**Folding camera quadcopter with remote**

**Who and why**
- Beginners and families who want aerial video on their own phone, from a set that travels in a small bag.
- We make components on our own lines, with our own toolroom. Dedicated tools are welcome where they save hand work; anything bought in should be a catalogue item.

**Volume and cost**
- 100,000 sets a year.
- Factory cost at most 17 euros a set, with battery and remote.

**Aircraft**
- Flying mass at most 170 g, so that a collision stays mild.
- Folds without tools into a pouch of 170 x 120 x 60 mm, battery fitted.
- Flies for 15 minutes in calm air, indoors or outdoors in dry weather.
- Lift at half charge at least 1.5 times the weight, for control in a light breeze.
- Takes 12 N upward on any one foot in a hard landing.
- Camera view from level to straight down, set from the remote in flight, with live picture on the phone.

**Battery**
- Changed by hand in the field, and impossible to insert upside down.
- Charged through USB-C; full charge wanted within 4 hours.
- House safety rule: no rechargeable cell is charged above 0.3 A.

**Remote**
- Two sticks; runs on AA cells (IEC R6, up to 14.5 mm in diameter, 49.2 to 50.5 mm long).
- Holds phones up to 76 mm wide and 9 mm thick, and leaves every control free for the fingers.

**Safety**
- Power to the rotors is cut within half a second if one is blocked.
- An emergency stop on the remote.

# The design

**What the brief turns into**

At the 170 g limit each rotor hovers at 43 g, and must reach 64 g at half charge. The worst structural load is 12 N on one foot, about seven times the weight. The pouch sets the layout: large rotors save energy, but have to vanish beside a narrow body.

**1. Large rotors from cheap motors**

I take 120 mm rotors. At about 6,700 rpm each lifts 41 g and needs about 3.4 mN m.
- Brushless motors could drive them directly, but need four electronic speed controllers. At 17 euros a set I leave them out.
- A coreless brushed motor of 8.5 x 20 mm gives 0.65 mN m an ampere, so 1.95 mN m at 3 A: too little for direct drive. For the same lift the torque falls with the diameter, so it could just hover on 65 mm rotors (3.4 x 65/120 = 1.8 mN m). But the power to hold a weight rises as the diameter falls, here by 120/65 = 1.8.
- So the coreless motor gets a reduction. A 9-tooth pinion drives a 36-tooth crown gear, which also turns the drive through 90°, so the motor lies inside the arm.

At 3 A and 88% gear efficiency the rotor gets 0.65 x 3 x 4 x 0.88 = 6.9 mN m; full speed, 9,300 rpm, needs about 6.4. At 3.7 V I expect 8,600 rpm, so 41 x (8,600/6,700)² = 68 g a rotor, or 1.6 times 170 g.

The 2 mm steel shaft runs in two bronze bushes, one in the arm and one in its cover. Lift pulls the gear's hub against the upper bush. Three slots over each motor let its heat out.

**2. One cell charges too slowly**

Hover takes about 5.2 A. Fifteen minutes use 5.2 x 0.25 = 1.3 Ah, so I fit one lithium polymer cell of 1.6 Ah. A second 31 g cell would lift the estimated 150 g to 181 g, over the limit. At 0.3 A the charge takes at least 1.6/0.3 = 5.3 hours. One cell cannot meet the 4 hours under the house rule. The rule holds for each cell, so the pack needs two of 0.8 Ah, each on its own 0.3 A charger and barred from charging the other: 0.8/0.3 = 2.7 hours at least. Their room, mass and effect on lift have to be worked out.

The pack slides in from the tail and locks with two pinch latches of its own. The bay's mouth follows 2.8 mm bevels on the pack's lid, so the square edges of an upside-down pack stop there.

**3. Arms that fold on two floors**

The arms are 73 and 75.5 mm from fold axis to rotor. Folded in one plane they would lie side by side, pod beside arm, with their axes at least 9.6 + 5.6 = 15 mm apart. That adds about 30 mm to a folded width of 108 mm and breaks the 120 mm limit. So the front arms sit 25 mm higher than the rear ones. The rear arms fold forward under the nose, then the front arms swing aft above them. The order is fixed, because the front legs pass where the open rear arms stand.

Opened, the front arms point 26° forward and the rear arms 20° aft. Rotor axes are then 126.5 mm apart on each side, which leaves 6.5 mm between the discs.

Each arm turns on a 2 mm steel pin held by both shells. The edges of the shell openings are the stops. A leaf spring drops into notches in the round root at both ends of travel. I estimate 0.04 N m to release it; the rotor's reaction is only 0.0064 N m.

**4. Blades that fold too**

A rigid 120 mm propeller, turned lengthwise on the folded arms, would make the package about 199 mm long. So each blade swings on its own pin between two hub plates, and spin throws it straight. The blades are polypropylene, which bends in a collision.

**5. A camera that holds its angle**

A 2 g servo tilts the camera through 28 and 24 teeth. It gives 0.02 x 28/24 = 0.023 N m, against about 0.003 N m of friction from a foam pad. The pad is there on purpose: it keeps the camera from rattling in the gears' backlash. A second, downward camera helps to hold position. A Wi-Fi module sends the picture to the phone.

**6. Electronics that notice a blocked rotor**

Four low-side transistors switch the motors. A 10 milliohm shunt in each motor's circuit lets the controller hold the current to 3 A, and cut all four after 0.2 s of blockage. The power key acts through the controller too; only pulling the battery isolates the supply, and that puts a hand between the rear rotors while one may still run. So a fifth transistor must cut the supply of all four motors when the power key, the stop key or a blockage calls for it, and when the controller hangs; its voltage drop has to be checked against the lift. The main board hangs in four rubber grommets, away from rotor vibration. Two leads run to each motor through the fold, under the detent spring.

**7. A phone clamp that clears the shoulder keys**

A clamp fixed at the remote's edge would put the phone right under the shoulder keys, with no room for a finger. So a slide first pulls out 55 mm and clicks in place; then the outer jaws open a further 53 mm against two springs. The phone stands about 12 mm beyond the keys. The opening between the pads' lips reaches 84 mm. The slide's two detents use the same leaf spring as the arms.

**Making, at 100,000 a year**
- Shells, arms, covers, battery frame and case, camera housing and bracket, hub caps, remote: injection-moulded ABS. Body walls are 1.2 to 1.4 mm and the remote's 1.6 mm, mostly with 1° of draft; faces where cavity and core shut on each other lean 3°.
- Light strip: moulded polycarbonate. Hub bases: PA6. Crown and servo gears: acetal. Jaw pads: TPE. Blades: polypropylene.
- Pod caps: moulded ABS, chrome plated.
- Rotor shafts: cut from wire, reduced to 1.8 mm at the hub's end and knurled.
- Detent springs: stamped from 0.25 mm strip. Clamp springs: wound.
- Camera window: die-cut clear sheet.
- Boards: FR4, reflowed; through-hole parts are soldered afterwards.
- Bought: motors, pinions, bushes, pins, servo, cameras, Wi-Fi module, cells, connectors, switches, sticks, cell contacts, grommets, foam and 47 tapping screws. The knurled pins and barbed cell contacts have still to be confirmed as catalogue items.

**Assembly**
1. Press the bushes into arms and covers, the pinions onto the motors and the crown gears onto the shafts.
2. Glue in each motor; add gear, leads and cover.
3. Fit pod cap, hub base, two blades and hub cap.
4. Build camera and servo into their bracket; screw it under the nose.
5. Fit the small modules, battery frame and main board in the lower shell.
6. Stand pins and detent springs; drop on the arms; plug in the leads.
7. Screw the key board into the tail cover and the cover to the top shell, plug in the key's lead, lay in the light strip and close the top shell with six screws from below.
8. Build the remote from its back: contacts, clamp, board, face.
9. Slide in the battery, pair, check the rotor directions and hover.

For service an arm is changed complete, since its motor is glued; its leads unplug at the main board.

**Check against the brief**
- Mass 170 g: estimated 150 g; to be weighed. Lift is worked out at the full 170 g.
- Pouch: met. About 153 x 108 x 53 mm of 170 x 120 x 60 mm, latch tabs and folded blades included.
- 15 minutes: 1.3 of 1.6 Ah by estimate; to be tested.
- Lift: 1.6 times 170 g by estimate, without the losses of the fifth transistor and the two-cell pack; to be tested with both.
- 12 N on a foot: to be tested. At the front leg it puts 12 x 77 = 920 N mm on the fold, where the stress has to be worked out first.
- Camera: the mount turns 0 to 90°; the servo's travel for it, 90 x 28/24 = 105°, has to be confirmed. Setting it from the remote in flight and the live picture by Wi-Fi are to be tested.
- Battery keying: met. Upside down, the pack is 31 mm wide where the mouth is 26 mm. Change by hand: the latches' force and life are to be tested.
- USB-C and the 0.3 A rule: the one-cell pack's charger is set to 0.3 A; to be tested on each cell of the two-cell pack, also for current from one cell into the other.
- Charge in 4 hours: missed, about 6 hours with one cell; about 3 expected with two of half the size.
- Sticks: met, two.
- AA cells: length met. The 56 mm bay leaves 4.5 to 5.8 mm for springs 2 mm closed and 8.5 mm free. Diameter not shown: the bay is 14.6 mm deep for 14.5 mm, too little for moulding tolerances, and must be deeper.
- Phone: width met, 84 mm between the lips for 76 mm. The pads are 8.4 mm high, so their lips can't reach over a 9 mm thick phone; they must be taller and still clear the remote's board. The 12 mm of finger room at the shoulder keys is narrower than most adult fingers, so a longer slide has to be worked out. Both are then to be tested.
- Blocked rotor: set to 0.2 s; to be tested.
- Emergency stop: to be tested with the fifth transistor; so far a key on the remote makes the controller turn only the other four off.
- Cost and volume: not costed. The sum against 17 euros, and the mould cavities for 100,000 sets a year, are due before release. Brushed motors and shared springs serve it; the second cell and charger count against it.

Still open:
- The belly is only 2.5 mm off the floor, so rough ground will touch it. The pouch leaves 7 mm for longer feet; the buyer has to be asked.
- One of the remote's nine keys has no function yet; it must get one or go.

The model that follows doesn't have the fifth transistor or the two-cell pack yet. Both must be in it before release, as must the deeper AA bay, the taller jaw pads and the longer phone slide.

design.py (build123d, millimetres) builds the pieces and their assembly, and ends with product, the parts list, where each made piece names the folder of its shop programs. Its other words: bodies: what moves as one, the first standing still; joins: how the copies of a body hold; joints: a tree, each at 0 in the pose drawn; stops: copies that meet at the end of a range; couples: gears, screws, belts and cables; followers: pushed along until they touch; springs: their two ends; cables: drawn only; order: each copy with the way it comes from, and how far; show: about six seconds of the product at work; beside: lies by the product; bends: pressed aside as the other moves; limbs: a latch, tab or flap that bends as part of its piece; yearly: how many are made in a year; spec: the ratings, loads, sizes and flows of such a product; drives: what moves each axis; balances: it walks, flies, swims or balances. Part 1 of 4:

FILE: design.py
"""RG107 Pro: a folding camera quadcopter with four geared coreless drives. The nose points to -y."""

import math
from functools import cache

from build123d import *


# ---------------------------------------------------------------- mouldings and screws
WALL = 1.2
RIB = 1.1
DRAFT, SHUT_OFF = 1, 3
PLAY = 0.1
SMALL, LARGE = 1.4, 1.7  # tapping screws
SCREW_LENGTH = {SMALL: 4, LARGE: 6}
SCREW_HEAD = {SMALL: (2.7, 1.16), LARGE: (3.2, 1.41)}
PILOT = {SMALL: 1.1, LARGE: 1.35}
CLEAR = {SMALL: 1.7, LARGE: 2.1}
BOSS = {SMALL: 3.2, LARGE: 3.8}
CRUSH, CRUSH_R = 0.2, 0.3  # half-round crush ribs: their interference on the diameter, and their radius
FOAM, BRAKE, SQUEEZE = (8, 5, 1), (5, 6, 2.5), 0.3  # foam pads of the motors and of the camera, and the share by which a motor squeezes its pad

# ---------------------------------------------------------------- body
BELLY_Z = 2.5
FLOOR_Z = BELLY_Z + WALL
TRAY_Z = 27.2  # underside of the nose
TRAY_TOP = TRAY_Z + WALL
NOSE_SEAM_Z, TAIL_SEAM_Z = 29.8, 16.3
SEAM_RAMP = (-3, 22)  # the seam falls between these y
WAIST = 20.4
TAIL_Y = 74.3
CROWN = [(-74, 36), (-62, 41.6), (-47, 45.7), (-25, 47.3), (5, 47.6), (32, 47.1), (50, 45.8), (64, 43), (78, 39)]  # y, z along the top
CROWN_R = 165  # across the top
SPINE_KNEE, SPINE_LEAN = 38.5, 19
SKIRT_Y = -54
SHOULDER = [(30.5, -17.2, 1.5), (19, -4.2)]
NOSE = [(0, -70.5, 80), (20.3, -68.2, 11), (27.6, SKIRT_Y), (30.5, SKIRT_Y), *SHOULDER]
NOSE_BEVEL = ((30.3, -17, 40.8), (30.3, SKIRT_Y, 36.8), (27.6, -17, 45))  # three points of the facet along each side
WING = ((18, -25, 46.3), (18, -4, 44), (29, -25, 44.4))  # three points of the shoulder's top
NOSE_LINE = [(0, -64), (10, -63.7), (18, -62.4), (24.5, -50.5), (27, -46.2), (31, -45)]
LINE_W, LINE_DEPTH = 0.5, 0.25
SCOOP_HALF, SCOOP_Y, SCOOP_Z, SCOOP_LEAN, SCOOP_SIDE_LEAN = 14.6, -50.4, 42.1, 42, 20
SCOOP_SLOTS, SCOOP_PITCH, SCOOP_SLOT = 14, 2.1, (1.0, 2.2)
PORT_X, PORT_LOW, PORT_TOP = 29, (27, 28.6), (25.5, 32)  # an opening at each corner of the nose: its outer x, and its inner x and z under and over the seam
SPINE_VENTS, SPINE_VENT_X, SPINE_VENT_Z = ((26.5, 31.5), (33.5, 37)), 18.7, (38.7, 42.9)
BULGE = [(18, 23.5), (34.8, 48, 4), (34.8, 59, 20), (29, 71, 14), (19, TAIL_Y, 12)]
BULGE_KNEE, BULGE_LEAN = 18, 14
DECK_Z = 25.5
BULGE_TOP = ((19.5, 0, DECK_Z), (19.5, 50, DECK_Z), (34, 0, 21))
BULGE_BEVEL = ((30.5, 0, 22.1), (30.5, 50, 22.1), (35, 0, 18.8))
BULGE_LINES = [[(20.6, 58), (23.2, 58), (23.2, 73)], [(22.7, 28), (22.7, 56.5)]]
SPINE_END = [(13.8, 32.7), (21, 44)]  # the top shell's rear edge, with a horn on each side
SPINE_RAIL_X, SPINE_RAIL = 18.6, [(38, SPINE_KNEE), (43, SPINE_KNEE), (66, 32), (70, DECK_Z)]  # the spine's walls run on beside the tail cover: their inner face, and y, z along their top
DECK_FROM, DECK_OPENING = 53, (15.5, 56.5)  # the deck under the tail cover; half width and rear end of its opening
KEEL = [(16.5, -28.5, 3), (16.5, -10, 3), (WAIST, -5, 3), (WAIST, 40)]
KEEL_WALL, BELLY_BEVEL = 1.4, 1.1
CHIN = [(0, -70.4, 80), (20.7, -68, 11), (29.6, -55.7)]
CHIN_LEAN, CHIN_END = 10, -58.5
TRAY = [(0, -68, 80), (19.3, -65.7, 11), (26.5, -55.7), (30.5, -55.7, 0.6), *SHOULDER]
NUB = (31.6, -24, -22.4, 39.5, 40.7)  # on the edge above each front arm
NOSE_SCREWS = [(22.5, -51), (23.5, -34)]
TAIL_SCREW = (24.5, 65)
NOSE_WELL, TAIL_WELL, WELL_D = 29, 16.4, 3.8  # seats of the shell screws
SEAM_TABS = (0, 14)
BELLY_VENTS = (6, 3.6, (1.6, 14), (18, 44))  # count, pitch, slot, rows

# ---------------------------------------------------------------- light strip and lamp board
STRIP = [(0, -71.8, 80), (21.4, -69.4, 11), (29.4, SKIRT_Y - 0.2)]
STRIP_Y, STRIP_Z, STRIP_H, STRIP_TILT, STRIP_LEAN, STRIP_T = -70, 32.4, 4.3, 13, 6, 2.8
STRIP_PEG, PEG_D = (20, -59.5), 1.6
LAMP_BOARD, LAMP_Y, LAMP_Z = (28, 7, 0.8), -62, 34

# ---------------------------------------------------------------- tail cover and power key
HOOD_GAP = WALL + PLAY
HOOD_FROM = 29.5
HOOD_RINGS = [(DECK_Z, 18.45, 18.45, 71.5), (SPINE_KNEE - 1, 18.25, 17.3, 65.5), (48, 14.8, 13.3, 59)]  # z, half widths in front and behind, rear y
HOOD_SCREW = (8, 60.5)
KEY_HALF, KEY_FROM, KEY_TO, KEY_R, KEY_DEPTH, KEY_GAP = 11.7, 31, 55, 4.5, 1.5, 0.4  # the recess, whose floor is the key
KEY_MARK_Y, KEY_MARK_D = 41, 5
KEY_DOTS, KEY_DOT_PITCH, KEY_DOT_Y, KEY_DOT_D = 4, 2.6, 36, 1.0
KEY_BOARD, KEY_BOARD_Y, KEY_BOARD_Z = (32, 23, 0.8), 43.5, 36
KEY_TOP = KEY_BOARD_Z + KEY_BOARD[2]
KEY_SCREW, SWITCH_GAP = (13.8, 45), 0.3
SWITCH_W, SWITCH_BODY, SWITCH_H, SWITCH_BUTTON, SWITCH_TRAVEL = 6, 3.5, 5, 3.5, 0.25

# ---------------------------------------------------------------- arms: x runs from the pivot to the rotor, z = 0 is the motor's axis
PIVOT = {"front": (25.5, -18.5, 35.5), "rear": (27.5, 50, 10.5)}
REACH = {"front": 73, "rear": 75.5}
OPEN = {"front": -26, "rear": 20}  # degrees aft of straight out
FOLDED = {"front": 81, "rear": -86}
STEP = {"front": (13.5, 20), "rear": (22, 12.5)}  # where the slanted step meets the front and the rear edge
ARM_HALF, ARM_TOP, ARM_LOW, ROOT_TOP, ARM_LEAN, STEP_RUN = 5.6, 5.5, -4.3, 3.7, 2, 2
KNUCKLE_WALL, KNUCKLE_TUBE, LEAD_GAP = 1.5, 4.4, 2
PIN_D, PIN_L, PIN_DEPTH, PIN_BOSS = 2, 14, 2.7, 4.8
NOTCH_R, NOTCH_FLOOR = 1.6, 5
ARM_VENTS, ARM_VENT_FIRST, ARM_VENT_PITCH, ARM_VENT = 3, 12, 4.2, (2.3, 7.6)
POD_R, POD_BLEND, LUG_Y, LUG_TOP = 9.6, 5, 10.6, 0.5
GEAR_ROOM = 8.65  # clears the crown gear and the scar of its gate
ARM_SCREW_X = 30
COVER_FROM, CUP_Z, CUP_R = 6.5, -7.3, 7.6
LEG_X, LEG_TOP, LEG_TIP = 4, (8, 3.4), (5, 2.4)
FOOT_D = 5
CAP_R, CAP_H, CAP_BEVEL, CAP_CONE, CAP_BORE = 8.5, 2.9, 1.2, (5.4, 4.2, 4.3), 5.6
CAP_BRIDGE, CAP_DIMPLE = 3.6, 1.4  # two bridges cross the groove, each with a dimple
CAP_PEG_X = 6.2
LEAF_T, LEAF_W, LEAF_HALF, LEAF_R, LEAF_ANGLE, LEAF_FLANK, LEAF_TIP = 0.25, 5, 8.5, 1, 40, 1.2, 4.65
LEAF_LOW, LEAF_PLAY = -1.8, 0.35  # the spring grows longer as it is pressed
LEAF_POST = 2  # the post beside the folded arm has no lip, and is this thick behind the spring

# ---------------------------------------------------------------- drives
MOTOR_D, MOTOR_L, MOTOR_SHAFT, MOTOR_E, MOTOR_NOSE = 8.5, 20, 1, 5, 3
MOTOR_FACE = 10.4  # from the rotor's axis
SADDLES = (14.1, 27)
MOTOR_PAD, MOTOR_PAD_Z = MOTOR_FACE + MOTOR_L / 2, -MOTOR_D / 2 - FOAM[2] * (1 - SQUEEZE)
MODULE, PINION_TEETH, CROWN_TEETH = 0.4, 9, 36
RATIO = CROWN_TEETH / PINION_TEETH
PINION_FROM, PINION_L = 5.8, 3.2
PITCH_Z = -MODULE * PINION_TEETH / 2
CROWN_IN, CROWN_OUT = 7, 8
CROWN_ROOT, CROWN_FLANK, CROWN_TIP, CROWN_WEB, CROWN_HUB = PITCH_Z - 0.65, PITCH_Z - 0.1, PITCH_Z + 0.15, 1, 4.2
CROWN_TOOTH = ((0.76, 0.56, 0.4), (0.97, 0.56, 0.26))  # thickness at root, flank and tip, at the inner and the outer end: a face gear's tooth, with 0.1 of backlash under lift
CROWN_PLAY = (0.2, 0.05)  # to the lower and to the upper bush, against which the lift pulls it
SHAFT_D, SHAFT_LOW, SHAFT_TOP, SHAFT_END = 2, -5.9, 10.2, 1.8  # the end is reduced, so that its knurl passes the bush
GRIP = 0.02  # in the brass pinion, and on top of a knurl or barb; knurls are drawn plain
BUSH_D, BUSH_L, BUSH_HOUSING = 4, 2.5, 7.5
BUSH_Z = (CUP_Z + 1, 2.6)

# ---------------------------------------------------------------- propellers
HUB_L, HUB_W, HUB_R, HUB_STEM, HUB_POST = 21.4, 9, 4, 4.4, 4.6
HUB_LOW, HUB_PLATE, HUB_TOP = 6.6, (11, 12.1, 14.8), 16
HUB_SEAT = HUB_TOP - 1.1
HINGE_X, HINGE_D = 6, 2.2
BLADE_Z, ROOT_H, ROOT_R, ROOT_NOSE = (HUB_PLATE[1] + HUB_PLATE[2]) / 2, 2.55, 3.1, (8, 2.1)
# from the hinge: station, leading edge, trailing edge, pitch angle, thickness, rise
BLADE = [(4.9, 3.6, -4.6, 8, 1.3, 0), (8.5, 5.6, -6, 15, 1.3, -0.1), (13, 6.4, -6.5, 20, 1.2, -0.1), (21, 6.3, -6, 19, 1.1, 0.2), (30, 5.9, -5.4, 16.5, 1, 0.7),
         (39, 5.3, -4.8, 14.5, 0.9, 1.3), (47, 4.7, -4.3, 12.5, 0.9, 1.9), (52, 4.2, -4, 11, 0.9, 2.3), (54, 2.8, -3, 11, 0.9, 2.5)]
CAMBER = 0.045
BLADE_NOSE, BLADE_TAIL = ((0, 0.2), (0.04, 0.62)), ((0.92, 0.72), (1, 0.3))  # share of the chord, and thickness: a round nose, and a bevel behind the least wall that fills
THICKEST = 0.3
CORNERS = {"front left": ("front", -1, -1, -10, 159, (153.5, 256.5)), "front right": ("front", 1, 1, -12.3, 78, (44, 320)),
           "rear left": ("rear", -1, 1, -8, 2, (83.5, 99.5)), "rear right": ("rear", 1, -1, -3.3, 30, (111, 108.5))}

# ---------------------------------------------------------------- camera
CAMERA_Y, CAMERA_Z = -57, 19
CAMERA_HALF, CAMERA_R, CAMERA_FRONT, CAMERA_BEVEL, CAMERA_WALL = 11.5, 6.3, 9.2, 2.2, 1.1
TRUNNION_D, TRUNNION_BORE, TRUNNION_END = 5, 2.6, 13.8
WINDOW, WINDOW_R, LENS_D = (17, 9.5, 0.5), 1.5, 6.6
SENSOR, SENSOR_Y = (8.4, 2), -2.5
TILT_MODULE, SECTOR_TEETH, SERVO_TEETH, TILT_FACE, TILT_BACKLASH = 0.5, 28, 24, 2.8, 0.06
SERVO_Y = CAMERA_Y + TILT_MODULE * (SECTOR_TEETH + SERVO_TEETH) / 2
SERVO, SERVO_X, SPLINE_D, SPLINE_FLAT, SPLINE_END = (14, 16, 8), -2.4, 3.6, 1.4, 4
BRACKET_Z, BRACKET_HALF, CHEEK_X, CHEEK_Y, BRACKET_Y, BRACKET_END = 11, 19, 11.8, -63, -50, -29
BRACKET_SCREWS = [(-16.5, -51.5), (16.5, -33.5)]
CRADLE_X = (SERVO_X - SERVO[0] + 4, SERVO_X - 2)  # ribs under and over the servo
BRAKE_X = 6.5  # the pad that steadies the camera
FLEX, FLEX_X, FLEX_ANGLE, FLEX_SLIT, FLEX_SLOT = (6, 0.15), -3, 45, 1.4, (9, 4)  # the cameras' flat cables; the front one's slit in the housing, and its slot in the tray
SERVO_LEAD, PLUG_SLOT, AERIAL_HOLE, LEAD_HOLE = (1.5, -32.4), (6, 4), (-21.5, -42.5), 2.4  # the slot passes the servo's plug
FLOW_Y, FLOW_BOARD, FLOW_LENS = -18, (12, 15, 1.6), (6, 4)
FLOW_Z = FLOOR_Z + FLOW_LENS[1] - 1
FLOW_TOP = FLOW_Z + FLOW_BOARD[2]
WIFI, WIFI_Y, FLEX_SOCKET = (24, 18, 3.2), -44.5, (9, 3.4, 1.2)

# ---------------------------------------------------------------- battery, frame and main board
PACK_HALF, PACK_FROM, PACK_TO, PACK_LOW, PACK_SEAM, PACK_TOP, PACK_WALL = 15.6, 3, 74, 4.5, 10.5, 17.5, 1.1
PACK_KEY = 2.8  # bevels on the lid's long edges: the bay's mouth stops a pack that is upside down
CELL, CELL_Y = (28, 54, 10), 44.5
LATCH_ROOT, LATCH_END, LATCH_X, LATCH_T, LATCH_BARB, LATCH_LOW = 53.5, 81, 17.1, 2.4, 1.1, 4.9
LATCH_RIBS, LATCH_RIB_PITCH, LATCH_RIB = 3, 2, 0.6
BAY_HALF = LATCH_X + LATCH_T + 0.2
RAIL_X = 11.5
CHARGE_BOARD, CHARGE_Y, CHARGE_Z, USB_MOUTH = (26, 12, 0.8), 10.2, 6.2, 9.4
CHARGE_STOP_T, CHARGE_STOP_Z = 0.9, CHARGE_Z + CHARGE_BOARD[2] + 0.5  # the rib between the charge board and the cell
CHARGE_LAMP, CHARGE_WINDOW = (-9.8, -2), 2  # from the board's middle, and the hole over it in the lid
CONTACT, CONTACT_PITCH, CONTACT_BLADE = (10, 6.5, 5), 5, (0.6, 4.5, 3)
CONTACT_Z = PACK_SEAM + CONTACT[2] / 2
CONTACT_FLANGE = (CONTACT[0] + 2.4, 1.4)
FRAME_HALF, FRAME_FROM, FRAME_TO, FRAME_ROOF = 17.1, -7, 50, PACK_TOP + 0.3
FRAME_END = PACK_FROM - 0.3
FRAME_TOP = FRAME_ROOF + WALL
FRAME_SCREW = (8.2, -3.2)
MAIN_BOARD, MAIN_R, MAIN_Y, MAIN_Z = (34, 59, 1), 4, 21.5, 22.7
MAIN_SCREW = (13, 25.5)
GROMMET_HOLE, GROMMET_BORE, GROMMET_D, GROMMET_FLANGE = 4, 2.5, 6.5, 1.2
STEP_SHOULDER, STEP_HEAD, STEP_THREAD = 3.1, (5.5, 1), 3.5  # the shoulder screw seats on its post, and squeezes the grommet by 0.3
MAIN_POST_D, MAIN_POST_Z = 5.5, MAIN_Z - (STEP_SHOULDER - MAIN_BOARD[2]) / 2
MOTOR_SOCKETS = {"front left": (-13.6, -15), "front right": (13.6, -15), "rear left": (-13.6, 1.6), "rear right": (13.6, 1.6)}  # on the main board
MOTOR_SOCKET, MOTOR_PITCH = (3.8, 7.5, 8.1), 2.5  # JST EH
SIGNAL_SOCKETS = {"video": (-6.6, -21.3, 5), "servo": (1.5, -21.3, 3), "lamp": (8, -21.3, 2), "key": (0, 25.5, 6)}  # x, y, poles
SIGNAL_PITCH, SIGNAL_SOCKET = 1, (2, 2.9, 6.3)  # JST SH
POWER_PAD_Y, KEY_PAD_PITCH = -26.6, 1.27
CHARGE_PAD, LAMP_PAD, KEY_PAD = (9, 3.6), (1.4, 1), (9.5, -9)  # where leads are soldered, from each board's middle

# ---------------------------------------------------------------- remote: its origin lies on the floor between the sticks, its top edge is -y
REMOTE_PLACE = ((9.3, -145.2, 0), 6)
REMOTE = [(56, -40, 3), (75, -30.5, 3), (76.3, 25, 6), (62.5, 38, 12)]
BUMPER, BUMPER_LOW = [(42.6, -37), (42.6, -45, 0.6), (57, -45, 1.5), (75.4, -34.8, 1.2), (73.6, -28.5)], 10  # the low step round each top corner
REMOTE_LOW, REMOTE_SEAM, REMOTE_FACE, REMOTE_WALL, REMOTE_BEVEL, REMOTE_ROUND = 1.5, 16, 36, 1.6, 5, 0.6
REMOTE_REAR_FACET = ((0, 24, REMOTE_FACE), (10, 24, REMOTE_FACE), (0, 37.5, 30))
REMOTE_SIDE_FACET = ((60.3, 24, REMOTE_FACE), (54, -39.5, REMOTE_FACE), (75, 0, 33))
REMOTE_CORNER_FACET = (REMOTE_SIDE_FACET[0], (76, 24, 33.2), (60.3, 37.5, 30))
REMOTE_SCREWS, REMOTE_SEAT, REMOTE_FEET = [(22, -34), (58, 28)], 14, [(50, -24), (46, 24)]
REMOTE_BOARD, REMOTE_BOARD_Y, REMOTE_BOARD_Z, REMOTE_BOARD_SCREWS = (140, 52, 1.2), -5, 19.4, [(49, 15), (49, -15)]
REMOTE_BOARD_TOP = REMOTE_BOARD_Z + REMOTE_BOARD[2]
STICK_X, STICK_Z, STICK_TILT = 57.2, 27.4, 20
DOME_R, DOME_SKIRT, BEZEL_R, BEZEL_HOLE, BEZEL_Z = 12.7, 86, 15, 11.9, 32.8
STICK_BASE, STICK_STEM, STICK_SOCKET = (14, 2.6), (3.6, 10.2), 6.2
HEX_KEYS, HEX_R, POWER_KEY, POWER_R, POWER_MARK_D = [(27, 4.9), (32.4, -12.6), (64, -24)], 4.9, (0, 4.9), 6.4, 8
KEYS_TOP, KEYS_FLANGE, KEYS_GAP = 37.2, 31, 0.35
KEYS_COLLAR = KEYS_FLANGE + 0.4
REMOTE_LAMPS, REMOTE_LAMP_Y, REMOTE_LAMP_PITCH, REMOTE_LAMP_D = 3, -26.6, 9.3, 2.6
SHOULDER_X, SHOULDER_KEY, SHOULDER_TIP, SHOULDER_OUT = 47.3, (11.6, 9.2), 5.8, 6.3
SIDE_SWITCH_Y, SIDE_SWITCH_AXIS, SIDE_SWITCH_BODY = -28.3, 4, (7.5, 7.4)  # PTS645 VL58: its row of pins, its axis above the board
SIDE_SWITCH_BACK, SIDE_SWITCH_FACE, SIDE_SWITCH_TIP, SIDE_SWITCH_GRIP = -0.85, 2.6, 5.85, 2  # from the pins, and the button's length in the key
HOLDER_Z, HOLDER_TRAVEL, SLIDE_TRAVEL, SLIDE_PLAY = (4.6, 9.1), 53, 55, 0.2
HOLDER_JAW, HOLDER_BAR = (19, 36.5, -48.2, 30), (-45.2, -46.5, 27)  # x from, to, y, top; the bar's y at its ends and in the middle, its top
HOLDER_LEG, LEG_WALL = (31.4, 39.4, 29.2), 1  # x from, to, y of its end
HOLDER_SPRING, SPRING_COILS, SPRING_FREE = (3, 0.4, -34.4, 29.6), 127, 56  # diameter, wire, y of its hooks; the two press a phone 72 wide with 11 N
SLIDE_END, SLIDE_WALLS, SLIDE_FLOORS, SLIDE_JAW = 33.5, (1.4, 1.8), ((-45, -31), (-26, -21)), (-2, 4)  # inner and outer wall, the rest along y
JAW_X, JAW_PAD = 35.2, (7, 8.4, 1, 3.4)  # wide, high, thick at the foot and at the lip
LEDGE_Y, LEDGE_LAP, KEEPER_Y = (-33, -18), 1.5, -32.2  # these hold the slide down, and the keeper stops it
SLIDE_LEAF_Y, SLIDE_NOTCH, SLIDE_PRELOAD = -25.5, 0.4, 0.25  # the slide's detents, which hold it in and out with 12 N
AA, AA_PITCH, AA_Z = (14.3, 50.3), 14.7, 10.2  # IEC R6 cells, 49.2 to 50.5 long
CELL_SPRING_FREE, TERMINAL_Y, TERMINAL_W, TERMINAL_HOLE = 8.5, 18.5, 1.8, 2  # the shortest cell presses its spring by 2.7; the end contacts' tails stand in the board
BAY, BAY_TOP, DOOR_T, DOOR_GAP, DOOR_SCREW_Y = (56, 45), 17.5, 1.4, 0.55, 25.2


# ================================================================ drafted features
def tan(degrees):
    return math.tan(math.radians(degrees))


def polar(r, degrees, x=0, y=0):
    return x + r * math.cos(math.radians(degrees)), y + r * math.sin(math.radians(degrees))


def both(half):
    """A whole outline from its right half, which is listed from front to rear."""
    return [*half, *((-c[0], *c[1:]) for c in reversed(half) if c[0])]


def pairs(*points):
    return [(side * p[0], *p[1:]) for p in points for side in (-1, 1)]


def oblong(x0, x1, y0, y1, r=0):
    (x0, x1), (y0, y1) = sorted((x0, x1)), sorted((y0, y1))
    return [(x0, y0, r), (x1, y0, r), (x1, y1, r), (x0, y1, r)]


def outline(corners, z=0, inset=0):
    """A closed wire through corners (x, y, radius), set in by inset."""
    spots = [Vector(c[0], c[1], z) for c in corners]
    hand = math.copysign(1, sum(a.cross(b).Z for a, b in zip(spots, spots[1:] + spots[:1])))
    runs = []
    for k, corner in enumerate(corners):
        come, go = (spots[k] - spots[k - 1]).normalized(), (spots[(k + 1) % len(spots)] - spots[k]).normalized()
        tip = spots[k] + Vector(0, 0, hand).cross(come + go) * (inset / (1 + come.dot(go)))
        if len(corner) > 2 and corner[2]:
            r, half = max(corner[2] - inset * hand * math.copysign(1, come.cross(go).Z), 0.2), math.acos(come.dot(go)) / 2
            runs.append((tip - come * r * math.tan(half), tip + (go - come).normalized() * r * (1 / math.cos(half) - 1), tip + go * r * math.tan(half)))
        else:
            runs.append((tip,))
    edges = []
    for run, after in zip(runs, runs[1:] + runs[:1]):
        if len(run) > 1:
            edges.append(Edge.make_three_point_arc(*run))
        edges.append(Edge.make_line(run[-1], after[0]))
    return Wire(edges)


def tiers(corners, *levels):
    """A ruled solid through the outline at each level (z, inset)."""
    return Solid.make_loft([outline(corners, z, inset) for z, inset in levels], ruled=True)


def prism(corners, z0, z1, lean=DRAFT, inset=0):
    """The outline at z0, narrowing toward z1."""
    return tiers(corners, (z0, inset), (z1, inset + abs(z1 - z0) * tan(lean)))


def peg(d, z0, z1, lean=DRAFT):
    """A round of diameter d at z0, narrowing toward z1."""
    seat = Plane((0, 0, z0), z_dir=(0, 0, z1 - z0), x_dir=(1, 0, 0))
    if not lean:
        return Solid.make_cylinder(d / 2, abs(z1 - z0), seat)
    return Solid.make_cone(d / 2, d / 2 - abs(z1 - z0) * tan(lean), abs(z1 - z0), seat)


def across(corners, half=60):
    """A side profile (y, z) drawn out across the whole width."""
    return Solid.extrude(Plane.YZ.offset(-half) * Face(outline(corners)), (2 * half, 0, 0))


def facet(points, inset=0, side=1):
    """The plane through three points, facing up and set in by inset."""
    a, b, c = (Vector(side * x, y, z) for x, y, z in points)
    normal = (b - a).cross(c - a).normalized()
    normal *= math.copysign(1, normal.Z)
    return Plane(a - normal * inset, z_dir=normal)


def under(solid, *planes):
    for plane in planes:
        solid = solid.split(plane, keep=Keep.BOTTOM)
    return solid


def band(points, width):
    """The outline of a line of that width along the points."""
    spots = [Vector(*p) for p in points]
    ways = [(b - a).normalized() for a, b in zip(spots, spots[1:])]
    outs = [Vector(0, 0, 1).cross(a + b) * (width / 2 / (1 + a.dot(b))) for a, b in zip(ways[:1] + ways, ways + ways[-1:])]
    return [(p.X, p.Y) for p in [s - o for s, o in zip(spots, outs)] + [s + o for s, o in zip(spots, outs)][::-1]]


class Pad(BasePartObject):
    """A drafted extrusion: a wall, rib or pad, or a pocket when subtracted."""

    def __init__(self, corners, z0, z1, lean=DRAFT, inset=0, mode=Mode.ADD):
        super().__init__(prism(corners, z0, z1, lean, inset), mode=mode)


class Boss(BasePartObject):
    """A drafted round post."""

    def __init__(self, d, z0, z1, lean=DRAFT):
        super().__init__(peg(d, z0, z1, lean))


class Bore(BasePartObject):
    """A cored hole from its mouth at z0, with a lead-in."""

    def __init__(self, d, z0, z1, lean=0, lead=0, mode=Mode.SUBTRACT):
        way, foot = math.copysign(1, z1 - z0), d / 2 - abs(z1 - z0) * tan(lean)
        mouth = [(d / 2 + lead, z0), (d / 2, z0 + way * lead)] if lead else [(d / 2, z0)]
        super().__init__(turned([(0, z0), *mouth, (foot, z1), (0, z1)]), mode=mode)


class RibbedBore(BasePartObject):
    """A press seat for a round of diameter d: a clear hole with four crush ribs, which lead in from its mouth at z0."""

    def __init__(self, d, z0, z1, mode=Mode.SUBTRACT):
        way, r = math.copysign(1, z1 - z0), (d - CRUSH) / 2 + CRUSH_R
        hole = turned([(0, z0), (r + 0.15, z0), (r, z0 + way * 0.15), (r, z1), (0, z1)])
        rib = turned([(0, z0 + way * 0.25), (CRUSH_R / 3, z0 + way * 0.25), (CRUSH_R, z0 + way * 0.7), (CRUSH_R, z1 + way), (0, z1 + way)])
        super().__init__(hole.cut(*(rib.translate((*polar(r, angle), 0)) for angle in range(45, 360, 90))), mode=mode)


def turned(profile):
    return Solid.revolve(Plane.XZ * Face(outline(profile)), 360, Axis.Z)


def each_side(*shapes):
    """The solids of the right side, with their mirror images."""
    return [copy for shape in shapes for solid in shape.solids() for copy in (solid, solid.mirror(Plane.YZ))]


def gear_face(module, teeth, backlash, phase=0):
    """Involute teeth of 20 degrees; one points toward phase."""
    pitch = module * teeth / 2
    base, root, tip = pitch * math.cos(math.radians(20)), pitch - 1.25 * module, pitch + module
    involute = lambda r: math.tan(a := math.acos(min(base / r, 1))) - a
    half = lambda r: math.degrees((math.pi * module / 2 - backlash) / (2 * pitch) + involute(pitch) - involute(r))
    start, edges = max(base, root), []
    for k in range(teeth):
        mid = phase + 360 * k / teeth
        for way in (-1, 1):
            edges.append(Edge.make_three_point_arc(*(polar(r, mid + way * half(r)) for r in (start, (start + tip) / 2, tip))))
            if root < base:
                edges.append(Edge.make_line(polar(root, mid + way * half(base)), polar(base, mid + way * half(base))))
        edges.append(Edge.make_line(polar(tip, mid - half(tip)), polar(tip, mid + half(tip))))
        edges.append(Edge.make_line(polar(root, mid + half(start)), polar(root, mid + 360 / teeth - half(start))))
    return Face(Wire(edges))


# ================================================================ the body's skin
@cache
def roof(inset=0):
    """All that lies under the crowned top."""
    half, sections = 40, []
    drop = CROWN_R - math.sqrt(CROWN_R**2 - half**2)
    for y, z in CROWN:
        a, b, c, d = (half, y, z - inset - drop), (-half, y, z - inset - drop), (-half, y, z - 40), (half, y, z - 40)
        sections.append(Wire([Edge.make_three_point_arc(a, (0, y, z - inset), b), Edge.make_line(b, c), Edge.make_line(c, d), Edge.make_line(d, a)]))
    return Solid.make_loft(sections)


def strip_plane(rise=0):
    """The light strip's lower face."""
    return Plane((0, STRIP_Y, STRIP_Z + rise), x_dir=(1, 0, 0), z_dir=(0, -tan(STRIP_TILT), 1))


def strip_z(y, rise=0):
    return STRIP_Z + rise + (y - STRIP_Y) * tan(STRIP_TILT)


def below_seam(rise=0):
    (y0, y1), far = SEAM_RAMP, 110
    return across([(-far, -30), (far, -30), (far, TAIL_SEAM_Z + rise), (y1, TAIL_SEAM_Z + rise), (y0, NOSE_SEAM_Z + rise), (-far, NOSE_SEAM_Z + rise)], 70)


@cache
def upper_skin(inset=0):
    """Nose, spine and tail bulges above the seam; with an inset, the room inside them."""
    low, high = TAIL_SEAM_Z - 2, 50
    knee = inset + (SPINE_KNEE - low) * tan(DRAFT)
    with BuildPart() as skin:
        add(under(prism(both(NOSE), NOSE_SEAM_Z - 2, high, DRAFT, inset), facet(NOSE_BEVEL, inset), facet(NOSE_BEVEL, inset, -1)))
        for side in (-1, 1):
            wing = prism(oblong(0, side * 40, SKIRT_Y + 15, 0), NOSE_SEAM_Z, high + 1, 0)
            add(wing.split(facet(WING, inset, side), keep=Keep.TOP), mode=Mode.SUBTRACT)
        add(tiers(oblong(-WAIST, WAIST, SKIRT_Y + 4, DECK_FROM + WALL), (low, inset), (SPINE_KNEE, knee), (high, knee + (high - SPINE_KNEE) * tan(SPINE_LEAN))))
        add(roof(inset), mode=Mode.INTERSECT)
        scoop = lambda rise: outline(both([(half := SCOOP_HALF + 0.8 * inset + rise * tan(SCOOP_SIDE_LEAN), -80), (half, SCOOP_Y + inset / 2 + rise * tan(SCOOP_LEAN), 0.6 + rise / 2)]), SCOOP_Z - inset + rise)
        add(Solid.make_loft([scoop(0), scoop(high - SCOOP_Z)], ruled=True), mode=Mode.SUBTRACT)
        bulge = tiers(both(BULGE), (low, inset - 0.1), (BULGE_KNEE, inset + 0.1), (DECK_Z - inset, inset + (DECK_Z - inset - BULGE_KNEE) * tan(BULGE_LEAN)))
        add(under(bulge, *(facet(points, inset, side) for points in (BULGE_TOP, BULGE_BEVEL) for side in (-1, 1))))
    return skin.part


@cache
def lower_skin(inset=0):
    """Keel, tail bulges and nose tray below the seam; with an inset, the room inside them."""
    foot, knee, top = BELLY_Z + inset, BELLY_Z + BELLY_BEVEL + 0.4 * inset, NOSE_SEAM_Z + 1
    with BuildPart() as skin:
        for corners, rim, lean, side in ((KEEL, NOSE_SEAM_Z, DRAFT, inset * KEEL_WALL / WALL), (BULGE, TAIL_SEAM_Z, 2, inset)):
            at_knee = side + (rim - knee) * tan(lean)
            add(tiers(both(corners), (foot, at_knee + knee - foot), (knee, at_knee), (rim + 1, side - tan(lean))))
        Pad(both(TRAY), top, TRAY_Z + inset, 3, inset)
    return skin.part


def arm_way(end):
    """The opening that a right arm sweeps: its edges are the stops."""
    x, y, _ = PIVOT[end]
    first, last = sorted((OPEN[end], FOLDED[end]))
    edge = [polar(ARM_HALF, first - 90, x, y), polar(ARM_HALF, last + 90, x, y)]
    way = [edge[0], polar(27, first, *edge[0]), polar(30, (first + last) / 2, x, y), polar(27, last, *edge[1]), edge[1]]
    if end == "front":
        return prism(way, PIVOT[end][2] + ARM_LOW - 2, NUB[3], SHUT_OFF, -0.25)
    return prism(way, PIVOT[end][2] + ARM_LOW - WALL - 0.3, TAIL_SEAM_Z + 1, -SHUT_OFF, 0.06)


def leaf_rise():
    return (2 * LEAF_R + LEAF_T) * (1 - math.cos(math.radians(LEAF_ANGLE))) + LEAF_FLANK * math.sin(math.radians(LEAF_ANGLE))


def leaf_x(end):
    """The detent spring's back."""
    return PIVOT[end][0] - LEAF_TIP - leaf_rise() - LEAF_T


# x, y, the skin that the well opens in, the head's seat, the top of the well, the foot of the top shell's post
SHELL_SCREWS = [*((*p, TRAY_Z, NOSE_WELL, NOSE_WELL + WALL, NOSE_WELL + WALL) for p in NOSE_SCREWS), (*TAIL_SCREW, BELLY_Z, TAIL_WELL, FRAME_ROOF, FRAME_TOP)]


def under_lip():
    """What the light strip and the chin take of the nose's front wall."""
    return across([(-80, TRAY_Z), (SKIRT_Y, TRAY_Z), (SKIRT_Y - 0.7, strip_z(SKIRT_Y - 0.7, STRIP_H)), (-80, strip_z(-80, STRIP_H))])


def behind_spine():
    """The room of the tail cover."""
    return prism(both([*SPINE_END, (WAIST + 4, SPINE_END[1][1] + 4), (WAIST + 4, TAIL_Y + 5)]), DECK_Z, 52, -3, 1)


def spine_vents():
    """Windows in the leaning wall: their outer parts, which open upward, and their inner ones, which open downward."""
    low, high = SPINE_VENT_Z
    lintel = SPINE_VENT_X - (high - low) * tan(SHUT_OFF)
    return (each_side(*(prism(oblong(SPINE_VENT_X, WAIST + 2, *ys), low, 50, -SHUT_OFF) for ys in SPINE_VENTS)),
            each_side(*(prism(oblong(lintel - 3, lintel, *ys), high, low, -SHUT_OFF) for ys in SPINE_VENTS)))


def spine_rail():
    """The right one."""
    low, (y0, _), (y1, _) = TAIL_SEAM_Z - 2, SPINE_RAIL[0], SPINE_RAIL[-1]
    wall = prism(oblong(0, WAIST, y0 - 5, y1 + 5), low, SPINE_KNEE + 1) & prism(oblong(SPINE_RAIL_X, WAIST + 5, y0 - 5, y1 + 5), DECK_Z - 1, SPINE_KNEE + 1, 0.6)
    return wall & across([(y0, DECK_Z - 0.6), *SPINE_RAIL, (y1, DECK_Z - 0.6)]) & behind_spine().translate((0, -PLAY / 2, -0.6))


def nose_ports(x, z):
    """Notches from z to the seam."""
    return each_side(prism(oblong(x, PORT_X, SKIRT_Y - 2.5, SKIRT_Y + 1.6), z, NOSE_SEAM_Z + math.copysign(0.5, NOSE_SEAM_Z - z), -SHUT_OFF))


def bay_mouth():
    """The lower shell's part of it."""
    return prism(oblong(-BAY_HALF, BAY_HALF, TAIL_Y - 6, TAIL_Y + 5), PACK_LOW - 0.2, TAIL_SEAM_Z + 1, -SHUT_OFF)


def bay_key():
    """The top shell's part of the mouth follows the lid's bevels."""
    half = PACK_HALF - PACK_KEY + PLAY
    return prism(oblong(-half, half, TAIL_Y - 3, TAIL_Y + 3), FRAME_ROOF, TAIL_SEAM_Z - 1, -45)


@cache
def make_top_shell():
    with BuildPart() as posts:  # of the right side
        for end, (x, y, z) in PIVOT.items():
            Pad(oblong(leaf_x(end) - 0.6, x - 1.6, y - RIB / 2, y + RIB / 2), z + ROOT_TOP + 0.3, 50, -0.6)  # keeps the detent spring in its slots
            if end == "rear":  # ties the long boss to the bulge's wall
                Pad(oblong(x + 1.6, x + 8, y - RIB / 2, y + RIB / 2), TAIL_SEAM_Z + 0.5, 50, -0.6)
            with Locations((x, y)):
                Boss(PIN_BOSS, z + ROOT_TOP + PLAY, 50, -0.6)
                pin_top = z + ARM_LOW - PLAY - PIN_DEPTH + PIN_L + 0.3
                Bore(PIN_D + PLAY, z + ROOT_TOP + PLAY, pin_top, lead=0.3)
                if end == "rear":
                    Bore(PIN_D - 0.4, pin_top, pin_top + 3.5, DRAFT)
        for x, y, *_, foot in SHELL_SCREWS:
            with Locations((x, y)):
                Boss(BOSS[LARGE], foot, 50, -0.6)
                Bore(PILOT[LARGE], foot, foot + (8 if foot > DECK_Z else 3.9), 0.6, 0.3)
        add(upper_skin(WALL / 2), mode=Mode.INTERSECT)
    with BuildPart() as lines:  # panel lines on the nose and on the bulges
        Pad(band([*NOSE_LINE[::-1], *((-x, y) for x, y in NOSE_LINE[1:])], LINE_W), SPINE_KNEE, 50, 0)
        add(each_side(*(prism(band(line, LINE_W), BULGE_KNEE + 4, DECK_Z + 1, 0) for line in BULGE_LINES)))
        add(upper_skin(LINE_DEPTH), mode=Mode.SUBTRACT)
    with BuildPart() as openings:
        with Locations((0, SCOOP_Y + SCOOP_SLOT[1] / 2 + 0.3)), GridLocations(SCOOP_PITCH, 0, SCOOP_SLOTS, 1):
            Pad(oblong(-SCOOP_SLOT[0] / 2, SCOOP_SLOT[0] / 2, -SCOOP_SLOT[1] / 2, SCOOP_SLOT[1] / 2), SCOOP_Z - 2, SCOOP_Z + 4, 0)
        Pad(oblong(-DECK_OPENING[0], DECK_OPENING[0], SPINE_END[1][1], DECK_OPENING[1], 2), DECK_Z - 2, DECK_Z + 1, 0)
        with Locations(*pairs(HOOD_SCREW)):
            Boss(CLEAR[LARGE], DECK_Z - 2, DECK_Z + 1, 0)
        add([bay_key(), *nose_ports(*PORT_TOP), *each_side(arm_way("front"))])
        for vents in spine_vents():
            add(vents)
    with BuildPart() as shell:
        add(upper_skin())
        add(upper_skin(WALL), mode=Mode.SUBTRACT)
        add([lines.part, below_seam(), under_lip(), behind_spine(), openings.part], mode=Mode.SUBTRACT)
        add(each_side(posts.part, spine_rail(), prism(oblong(NUB[0] - 2, NUB[0], *NUB[1:3], 0.4), *NUB[3:])))
    return shell.part


def chin(inset=0):
    return prism(both([*CHIN, (CHIN[-1][0], SKIRT_Y + 8)]), strip_z(SKIRT_Y), TRAY_Z + inset, CHIN_LEAN, inset)


def behind_chin():
    return across([(CHIN_END - 0.5, TRAY_Z - 1), (0, TRAY_Z - 1), (0, 45), (CHIN_END - 1.5, 45)])


def seam_z(y):
    return NOSE_SEAM_Z + (TAIL_SEAM_Z - NOSE_SEAM_Z) * (y - SEAM_RAMP[0]) / (SEAM_RAMP[1] - SEAM_RAMP[0])


@cache
def make_lower_shell():
    with BuildPart() as front:
        add(under(chin(), strip_plane()))
        add([chin(WALL), behind_chin()], mode=Mode.SUBTRACT)
    with BuildPart() as hinges:  # of the right side: pin bosses, and slotted posts for the detent springs
        for end, (x, y, z) in PIVOT.items():
            floor, back = (TRAY_TOP if end == "front" else FLOOR_Z) - 0.2, leaf_x(end)
            with Locations((x, y)):
                Boss(PIN_BOSS, z + ARM_LOW - PLAY, floor, -DRAFT)
                Pad(oblong(-4.6, 4.2, -RIB / 2, RIB / 2), z + ARM_LOW - 0.6, floor, -DRAFT)
            for way in (-1, 1):
                tip = y + way * (LEAF_HALF + LEAF_PLAY)
                behind, ahead = (LEAF_POST, 0.7) if way * FOLDED[end] > 0 else (RIB, 2.2)
                Pad(oblong(back - behind, back + ahead, tip - way * 1.4, tip + way * RIB), z + LEAF_LOW + LEAF_W, floor, -0.6)
                Pad(oblong(back, back + (1.5 if way * FOLDED[end] > 0 else 1), tip - way * 2, tip), z + LEAF_LOW, z + LEAF_LOW + LEAF_W + 1, -0.6, mode=Mode.SUBTRACT)
    with BuildPart() as fittings:  # of the right side
        Pad(oblong(RAIL_X - RIB / 2, RAIL_X + RIB / 2, PACK_FROM, TAIL_Y - 2), FLOOR_Z - 0.2, PACK_LOW - PLAY / 2)
        for y in SEAM_TABS:  # set the top shell's walls in line
            Pad(oblong(WAIST - WALL - 1.5, WAIST - WALL - 0.25, y, y + 2), seam_z(y) + 1.5, FLOOR_Z - 0.2, -0.6)
            Pad(oblong(WAIST - WALL - 0.6, WAIST - WALL + 0.2, y + 0.2, y + 1.8), seam_z(y + 2) - 0.3, FLOOR_Z + 1.4, -0.6)
        for x, y, skin, _, top, _ in SHELL_SCREWS:
            with Locations((x, y)):
                Boss(WELL_D + 2 * RIB, top, skin + WALL - 0.2, -0.6)
        with Locations(FRAME_SCREW):
            Boss(BOSS[LARGE], FRAME_ROOF, FLOOR_Z - 0.2, -0.6)
            Bore(PILOT[LARGE], FRAME_ROOF, FRAME_ROOF - 8, lead=0.3)
        with Locations(STRIP_PEG):
            Boss(PEG_D + 1.2, strip_z(STRIP_PEG[1] - 1.4), TRAY_TOP - 0.2, -DRAFT)
            Boss(PEG_D, strip_z(STRIP_PEG[1] - 1.4), strip_z(STRIP_PEG[1], 2.4))
        x, low = LAMP_BOARD[0] / 2, LAMP_Z - LAMP_BOARD[1] / 2  # slotted post for the lamp board
        Pad(oblong(x - 1.2, x + RIB + PLAY, LAMP_Y - LAMP_BOARD[2] - 0.2 - RIB, LAMP_Y + RIB), low + 2.5, TRAY_TOP - 0.2, -DRAFT)
        Pad(oblong(x - 2, x + PLAY, LAMP_Y - LAMP_BOARD[2] - 0.2, LAMP_Y), low, low + 4, 0, mode=Mode.SUBTRACT)
        finger = oblong(CHEEK_X + 0.2, CHEEK_X + 0.2 + KEEL_WALL, CAMERA_Y - TRUNNION_D / 2 + PLAY, CAMERA_Y + TRUNNION_D / 2 - PLAY)
        Pad(finger, CAMERA_Z + TRUNNION_D / 2 + PLAY, TRAY_Z + 0.2, -0.6)  # caps the camera's bearing
        Pad(oblong(FLOW_BOARD[0] / 2 + PLAY, FLOW_BOARD[0] / 2 + PLAY + RIB, FLOW_Y - 3, FLOW_Y + 8), FLOW_TOP, FLOOR_Z - 0.2, -0.6)  # clocks the downward camera
    with BuildPart() as middle:  # the battery plug's rest, the downward camera's socket and stop, and the ribs that hold the servo down
        Pad(oblong(-4, 4, FRAME_END - 0.2 - KEEL_WALL, FRAME_END - 0.2), PACK_SEAM, FLOOR_Z - 0.2, -0.6)
        with Locations((0, FLOW_Y)):
            Boss(FLOW_LENS[0] + 2 * WALL, FLOW_Z, FLOOR_Z - 0.2, -DRAFT)
            Pad(oblong(-4, 4, -FLOW_BOARD[0] / 2 - 0.2 - RIB, -FLOW_BOARD[0] / 2 - 0.2), FLOW_TOP, FLOOR_Z - 0.2, -0.6)
        for x in CRADLE_X:
            Pad(oblong(x - KEEL_WALL / 2, x + KEEL_WALL / 2, SERVO_Y - 3, SERVO_Y + SERVO[1] - SERVO[2] / 2 - 1), CAMERA_Z + SERVO[2] / 2, TRAY_Z + 0.2, -0.6)
    with BuildPart() as holes:
        for x, y, z in PIVOT.values():
            with Locations(*pairs((x, y))):
                Bore(PIN_D - GRIP, z + ARM_LOW - PLAY, z + ARM_LOW - PLAY - PIN_DEPTH, lead=0.3, mode=Mode.ADD)
        for x, y, skin, seat, top, _ in SHELL_SCREWS:
            with Locations(*pairs((x, y))):
                Boss(WELL_D, seat, skin - 0.1, -0.6)
                Boss(CLEAR[LARGE], seat, top, 0)
        with Locations(*BRACKET_SCREWS):
            Boss(CLEAR[LARGE], TRAY_Z, TRAY_TOP, 0)
        with Locations(AERIAL_HOLE):
            Boss(LEAD_HOLE, TRAY_Z, TRAY_TOP, 0)
        for (x, y), (wide, long) in (((FLEX_X, CAMERA_Y), FLEX_SLOT), (SERVO_LEAD, PLUG_SLOT)):
            Pad(oblong(x - wide / 2, x + wide / 2, y - long / 2, y + long / 2, 0.8), TRAY_TOP, TRAY_Z, -3)
        with Locations((0, FLOW_Y)):
            Bore(FLOW_LENS[0] + PLAY, FLOW_Z, BELLY_Z, lead=0.3, mode=Mode.ADD)
        count, pitch, (wide, long), rows = BELLY_VENTS
        with Locations(*((0, y) for y in rows)), GridLocations(pitch, 0, count, 1):
            Pad(oblong(-wide / 2, wide / 2, -long / 2, long / 2, 0.6), FLOOR_Z, BELLY_Z, -3)
    with BuildPart() as shell:
        add(lower_skin())
        add(lower_skin(WALL), mode=Mode.SUBTRACT)
        add(below_seam(), mode=Mode.INTERSECT)
        add([chin(WALL) - behind_chin(), bay_mouth(), *nose_ports(*PORT_LOW), *each_side(arm_way("rear"))], mode=Mode.SUBTRACT)
        add([front.part, middle.part, *each_side(hinges.part, fittings.part)])
        add(holes.part, mode=Mode.SUBTRACT)
    return shell.part


@cache
def hood_skin(inset=0):
    rings = [outline(both([(front, HOOD_FROM - 5), (front, SPINE_END[1][1]), (rear, y, 3.5)]), z - (z == DECK_Z) * inset, inset) for z, front, rear, y in HOOD_RINGS]
    return Solid.make_loft(rings, ruled=True) & roof(HOOD_GAP + inset)


def before_hood():
    return across([(0, DECK_Z - 2), (HOOD_FROM + 0.5, DECK_Z - 2), (HOOD_FROM - 0.5, 50), (0, 50)])


def key_recess():
    return prism(oblong(-KEY_HALF, KEY_HALF, 0, KEY_TO, KEY_R), SPINE_KNEE + 2, 50, -SHUT_OFF, 0.1) - roof(HOOD_GAP + KEY_DEPTH)


def power_mark(d, z0, z1):
    """A ring with a stroke toward -y."""
    with BuildPart(mode=Mode.PRIVATE) as mark:
        Boss(d, z0, z1, 0)
        Bore(d - 2 * LINE_W, z0, z1)
        Pad(oblong(-2 * LINE_W, 2 * LINE_W, -d, 0), z0, z1, 0, mode=Mode.SUBTRACT)
        Pad(oblong(-LINE_W / 2, LINE_W / 2, -d / 2 - LINE_W / 2, 0), z0, z1, 0)
    return mark.part

@cache
def make_tail_cover():
    with BuildPart() as posts:
        with Locations(*pairs(HOOD_SCREW)):
            Boss(BOSS[LARGE], DECK_Z, 50, -0.6)
        with Locations(*pairs(KEY_SCREW)):
            Boss(BOSS[SMALL], KEY_TOP, 50, -0.6)
        add(hood_skin(WALL / 2), mode=Mode.INTERSECT)
    with BuildPart() as key:  # a tongue that hangs on the recess's rear wall; about 4.5 N on its mark close the switch
        Pad(oblong(KEY_GAP - KEY_HALF, KEY_HALF - KEY_GAP, KEY_FROM, KEY_TO - KEY_GAP, KEY_R - KEY_GAP), SPINE_KNEE, 50, 0)
        Pad(oblong(KEY_R - KEY_HALF, KEY_HALF - KEY_R, KEY_TO - 2, KEY_TO + WALL), SPINE_KNEE, 50, 0)
        add(roof(HOOD_GAP + WALL / 2), mode=Mode.INTERSECT)
        add([roof(HOOD_GAP + KEY_DEPTH + WALL), key_recess()], mode=Mode.SUBTRACT)
        add(power_mark(KEY_MARK_D, SPINE_KNEE, 50).translate((0, KEY_MARK_Y, 0)) - roof(HOOD_GAP + KEY_DEPTH + LINE_DEPTH), mode=Mode.SUBTRACT)
        add(peg(2.4, KEY_TOP + SWITCH_H + SWITCH_GAP, 50, -DRAFT).translate((0, KEY_MARK_Y, 0)) & roof(HOOD_GAP + KEY_DEPTH + WALL / 2))
    with BuildPart() as cover:
        add(hood_skin())
        add(hood_skin(WALL), mode=Mode.SUBTRACT)
        add([before_hood(), key_recess()], mode=Mode.SUBTRACT)
        add(key.part)
        add(posts.part)
        with Locations((0, KEY_DOT_Y)), GridLocations(KEY_DOT_PITCH, 0, KEY_DOTS, 1):
            Bore(KEY_DOT_D, SPINE_KNEE, 50)
        with Locations(*pairs(HOOD_SCREW)):
            Bore(PILOT[LARGE], DECK_Z, DECK_Z + 8, 0.6, 0.3)
        with Locations(*pairs(KEY_SCREW)):
            Bore(PILOT[SMALL], KEY_TOP, KEY_BOARD_Z + 5.5, 0.6, 0.2)
    return cover.part


@cache
def make_light_strip():
    low, high, ends = STRIP_Z - 1, strip_z(SKIRT_Y, STRIP_H), both([*STRIP, (STRIP[-1][0] + 4, SKIRT_Y + 8)])
    with BuildPart() as strip:
        Pad(ends, low, high + 1, STRIP_LEAN)
        Pad(ends, low, high + 1, -0.6, STRIP_T, mode=Mode.SUBTRACT)
        for x, y in pairs(STRIP_PEG):  # ears
            ear = band([(x - math.copysign(1.8, x), y + 1.2), (x + math.copysign(3.6, x), y - 2.4)], PEG_D + 2.4)
            add(under(prism(ear, low, high), strip_plane(WALL)))
            with Locations((x, y)):
                Bore(PEG_D + 2 * PLAY, low, high)
        add(across([(SKIRT_Y - 0.8, low), (0, low), (0, high + 2), (SKIRT_Y - 1.1, high + 2)]), mode=Mode.SUBTRACT)
        split(bisect_by=strip_plane())
        split(bisect_by=strip_plane(STRIP_H - PLAY / 2), keep=Keep.BOTTOM)
    return strip.part


# ================================================================ arms and drives
def along_x(d, x0, x1):
    return Solid.make_cylinder(d / 2, x1 - x0, Plane.YZ.offset(x0))


@cache
def arm_skin(end, inset=0):
    reach, (front, rear) = REACH[end], STEP[end]
    low = ARM_LOW - bool(inset)
    with BuildPart() as skin:
        Pad(oblong(0, reach, inset - ARM_HALF, ARM_HALF - inset), low, ARM_TOP - inset, ARM_LEAN)
        with Locations((reach, 0)):
            Boss(2 * (POD_R - inset), low, ARM_TOP - inset, DRAFT)
        if not inset:
            fillet([seam for seam in skin.edges() if reach - POD_R < seam.center().X < reach and low + 1 < seam.center().Z < ARM_TOP - 1], POD_BLEND)
        Boss(2 * (ARM_HALF - inset * KNUCKLE_WALL / WALL), low, ARM_TOP - inset, ARM_LEAN)
        edge = lambda shift: [(-10, -10), *((shift + (front + rear) / 2 + (rear - front) * y / (2 * ARM_HALF), y) for y in (-10, 10)), (-10, 10)]
        add(Solid.make_loft([outline(edge(inset / 2 - STEP_RUN), ROOT_TOP - inset), outline(edge(inset / 2 + STEP_RUN), 2 * ARM_TOP - ROOT_TOP - inset)], True), mode=Mode.SUBTRACT)
    return skin.part


def arm_screws(end):
    return [(ARM_SCREW_X, 0), (REACH[end], -LUG_Y), (REACH[end], LUG_Y)]


def lead_window():
    """The knuckle's rim is cut back, so that the leads pass under the detent spring."""
    return prism(oblong(-8, 1.5, -8, 8), ARM_LOW - 1, ARM_LOW + LEAD_GAP, SHUT_OFF)


def notch_spots(end):
    return [polar(NOTCH_FLOOR + NOTCH_R, 180 - angle) for angle in (OPEN[end], FOLDED[end])]


def notch_leads(end):
    """Cones under the detents, which push the spring aside as the arm goes onto its pin."""
    foot = ARM_LOW + LEAD_GAP
    return [turned([(0, foot - PLAY), (NOTCH_R + 0.5, foot - PLAY), (NOTCH_R, foot + 0.4), (0, foot + 0.4)]).translate((x, y, 0)) for x, y in notch_spots(end)]


@cache
def right_arm(end):
    reach, inside, ceiling = REACH[end], ARM_HALF - WALL / 2, ARM_TOP - WALL + 0.2
    face = reach - MOTOR_FACE
    with BuildPart() as webs:  # tie the knuckle's tube to the channel
        Pad(oblong(0, ARM_SCREW_X, -RIB / 2, RIB / 2), ARM_LOW + PLAY, ARM_TOP, -0.6)
        for corners in (oblong(-ARM_HALF, 0, -RIB / 2, RIB / 2), oblong(-RIB / 2, RIB / 2, -ARM_HALF, ARM_HALF)):
            Pad(corners, ARM_LOW + LEAD_GAP + 0.2, ARM_TOP, -0.6)
        add(arm_skin(end, WALL * 0.8), mode=Mode.INTERSECT)
    with BuildPart() as arm:
        add(arm_skin(end))
        add(arm_skin(end, WALL), mode=Mode.SUBTRACT)
        add([lead_window(), *notch_leads(end)], mode=Mode.SUBTRACT)
        with Locations(*notch_spots(end)):
            Bore(2 * NOTCH_R, ARM_LOW, ROOT_TOP + 1, -0.6)  # detents
        Boss(KNUCKLE_TUBE, ARM_LOW, ROOT_TOP - WALL + 0.2, -0.6)
        add(webs.part)
        Bore(PIN_D + PLAY, ARM_LOW, ROOT_TOP, lead=0.3)
        room = MOTOR_D / 2 + 0.13  # the motor's room, saddles and end stops
        Pad(oblong(face - MOTOR_L - 0.4, face + 0.3, -room, room), ARM_LOW, 1.2, 0.6, mode=Mode.SUBTRACT)
        for back in SADDLES:
            Pad(oblong(reach - back - RIB / 2, reach - back + RIB / 2, -inside, inside), 1.4, ceiling, -0.6)
        add(along_x(MOTOR_D + PLAY / 2, face - MOTOR_L, face), mode=Mode.SUBTRACT)  # with room for the glue
        for x in (face - MOTOR_L - PLAY - RIB, face + PLAY):
            Pad(oblong(x, x + RIB, -inside, inside), 2.6, ceiling, 0)
        with Locations((reach - ARM_VENT_FIRST - ARM_VENT_PITCH * (ARM_VENTS - 1) / 2, 0)), GridLocations(ARM_VENT_PITCH, 0, ARM_VENTS, 1):
            Pad(oblong(-ARM_VENT[0] / 2, ARM_VENT[0] / 2, -ARM_VENT[1] / 2, ARM_VENT[1] / 2, 0.4), ARM_TOP - WALL, ARM_TOP, -3, mode=Mode.SUBTRACT)
        with Locations((ARM_SCREW_X, 0)):
            Boss(BOSS[SMALL], ARM_LOW, ceiling, -0.6)
        for side in (-1, 1):
            lug = [(reach - 2, side * (POD_R - 0.9)), (reach + 2, side * (POD_R - 0.9)), (reach + 1.8, side * (LUG_Y + 1.8), 1.6), (reach - 1.8, side * (LUG_Y + 1.8), 1.6)]
            Pad(lug, ARM_LOW, LUG_TOP)
        with Locations(*arm_screws(end)):
            Bore(PILOT[SMALL], ARM_LOW, ARM_LOW + 3.8, 0.6, 0.2)
        with Locations((reach, 0)):  # the gear's room and the seat of the upper bush
            Bore(2 * GEAR_ROOM, ARM_LOW, CROWN_TIP + 0.3, 3)
            Boss(BUSH_HOUSING, BUSH_Z[1], ceiling, -DRAFT)
            Boss(CAP_BORE - 2 * PLAY, ARM_TOP, BUSH_Z[1] + BUSH_L + 1)
            RibbedBore(BUSH_D, BUSH_Z[1], BUSH_Z[1] + BUSH_L)
            Bore(SHAFT_D + 0.6, BUSH_Z[1], HUB_LOW)
            with GridLocations(2 * CAP_PEG_X, 0, 2, 1):
                Bore(PEG_D + PLAY, ARM_TOP - WALL, ARM_TOP)
    return arm.part


def mirrored(part):
    with BuildPart() as other:
        add(part.mirror(Plane.XZ))
    return other.part


def make_front_right_arm():
    return right_arm("front")


def make_front_left_arm():
    return mirrored(right_arm("front"))


def make_rear_right_arm():
    return right_arm("rear")


def make_rear_left_arm():
    return mirrored(right_arm("rear"))
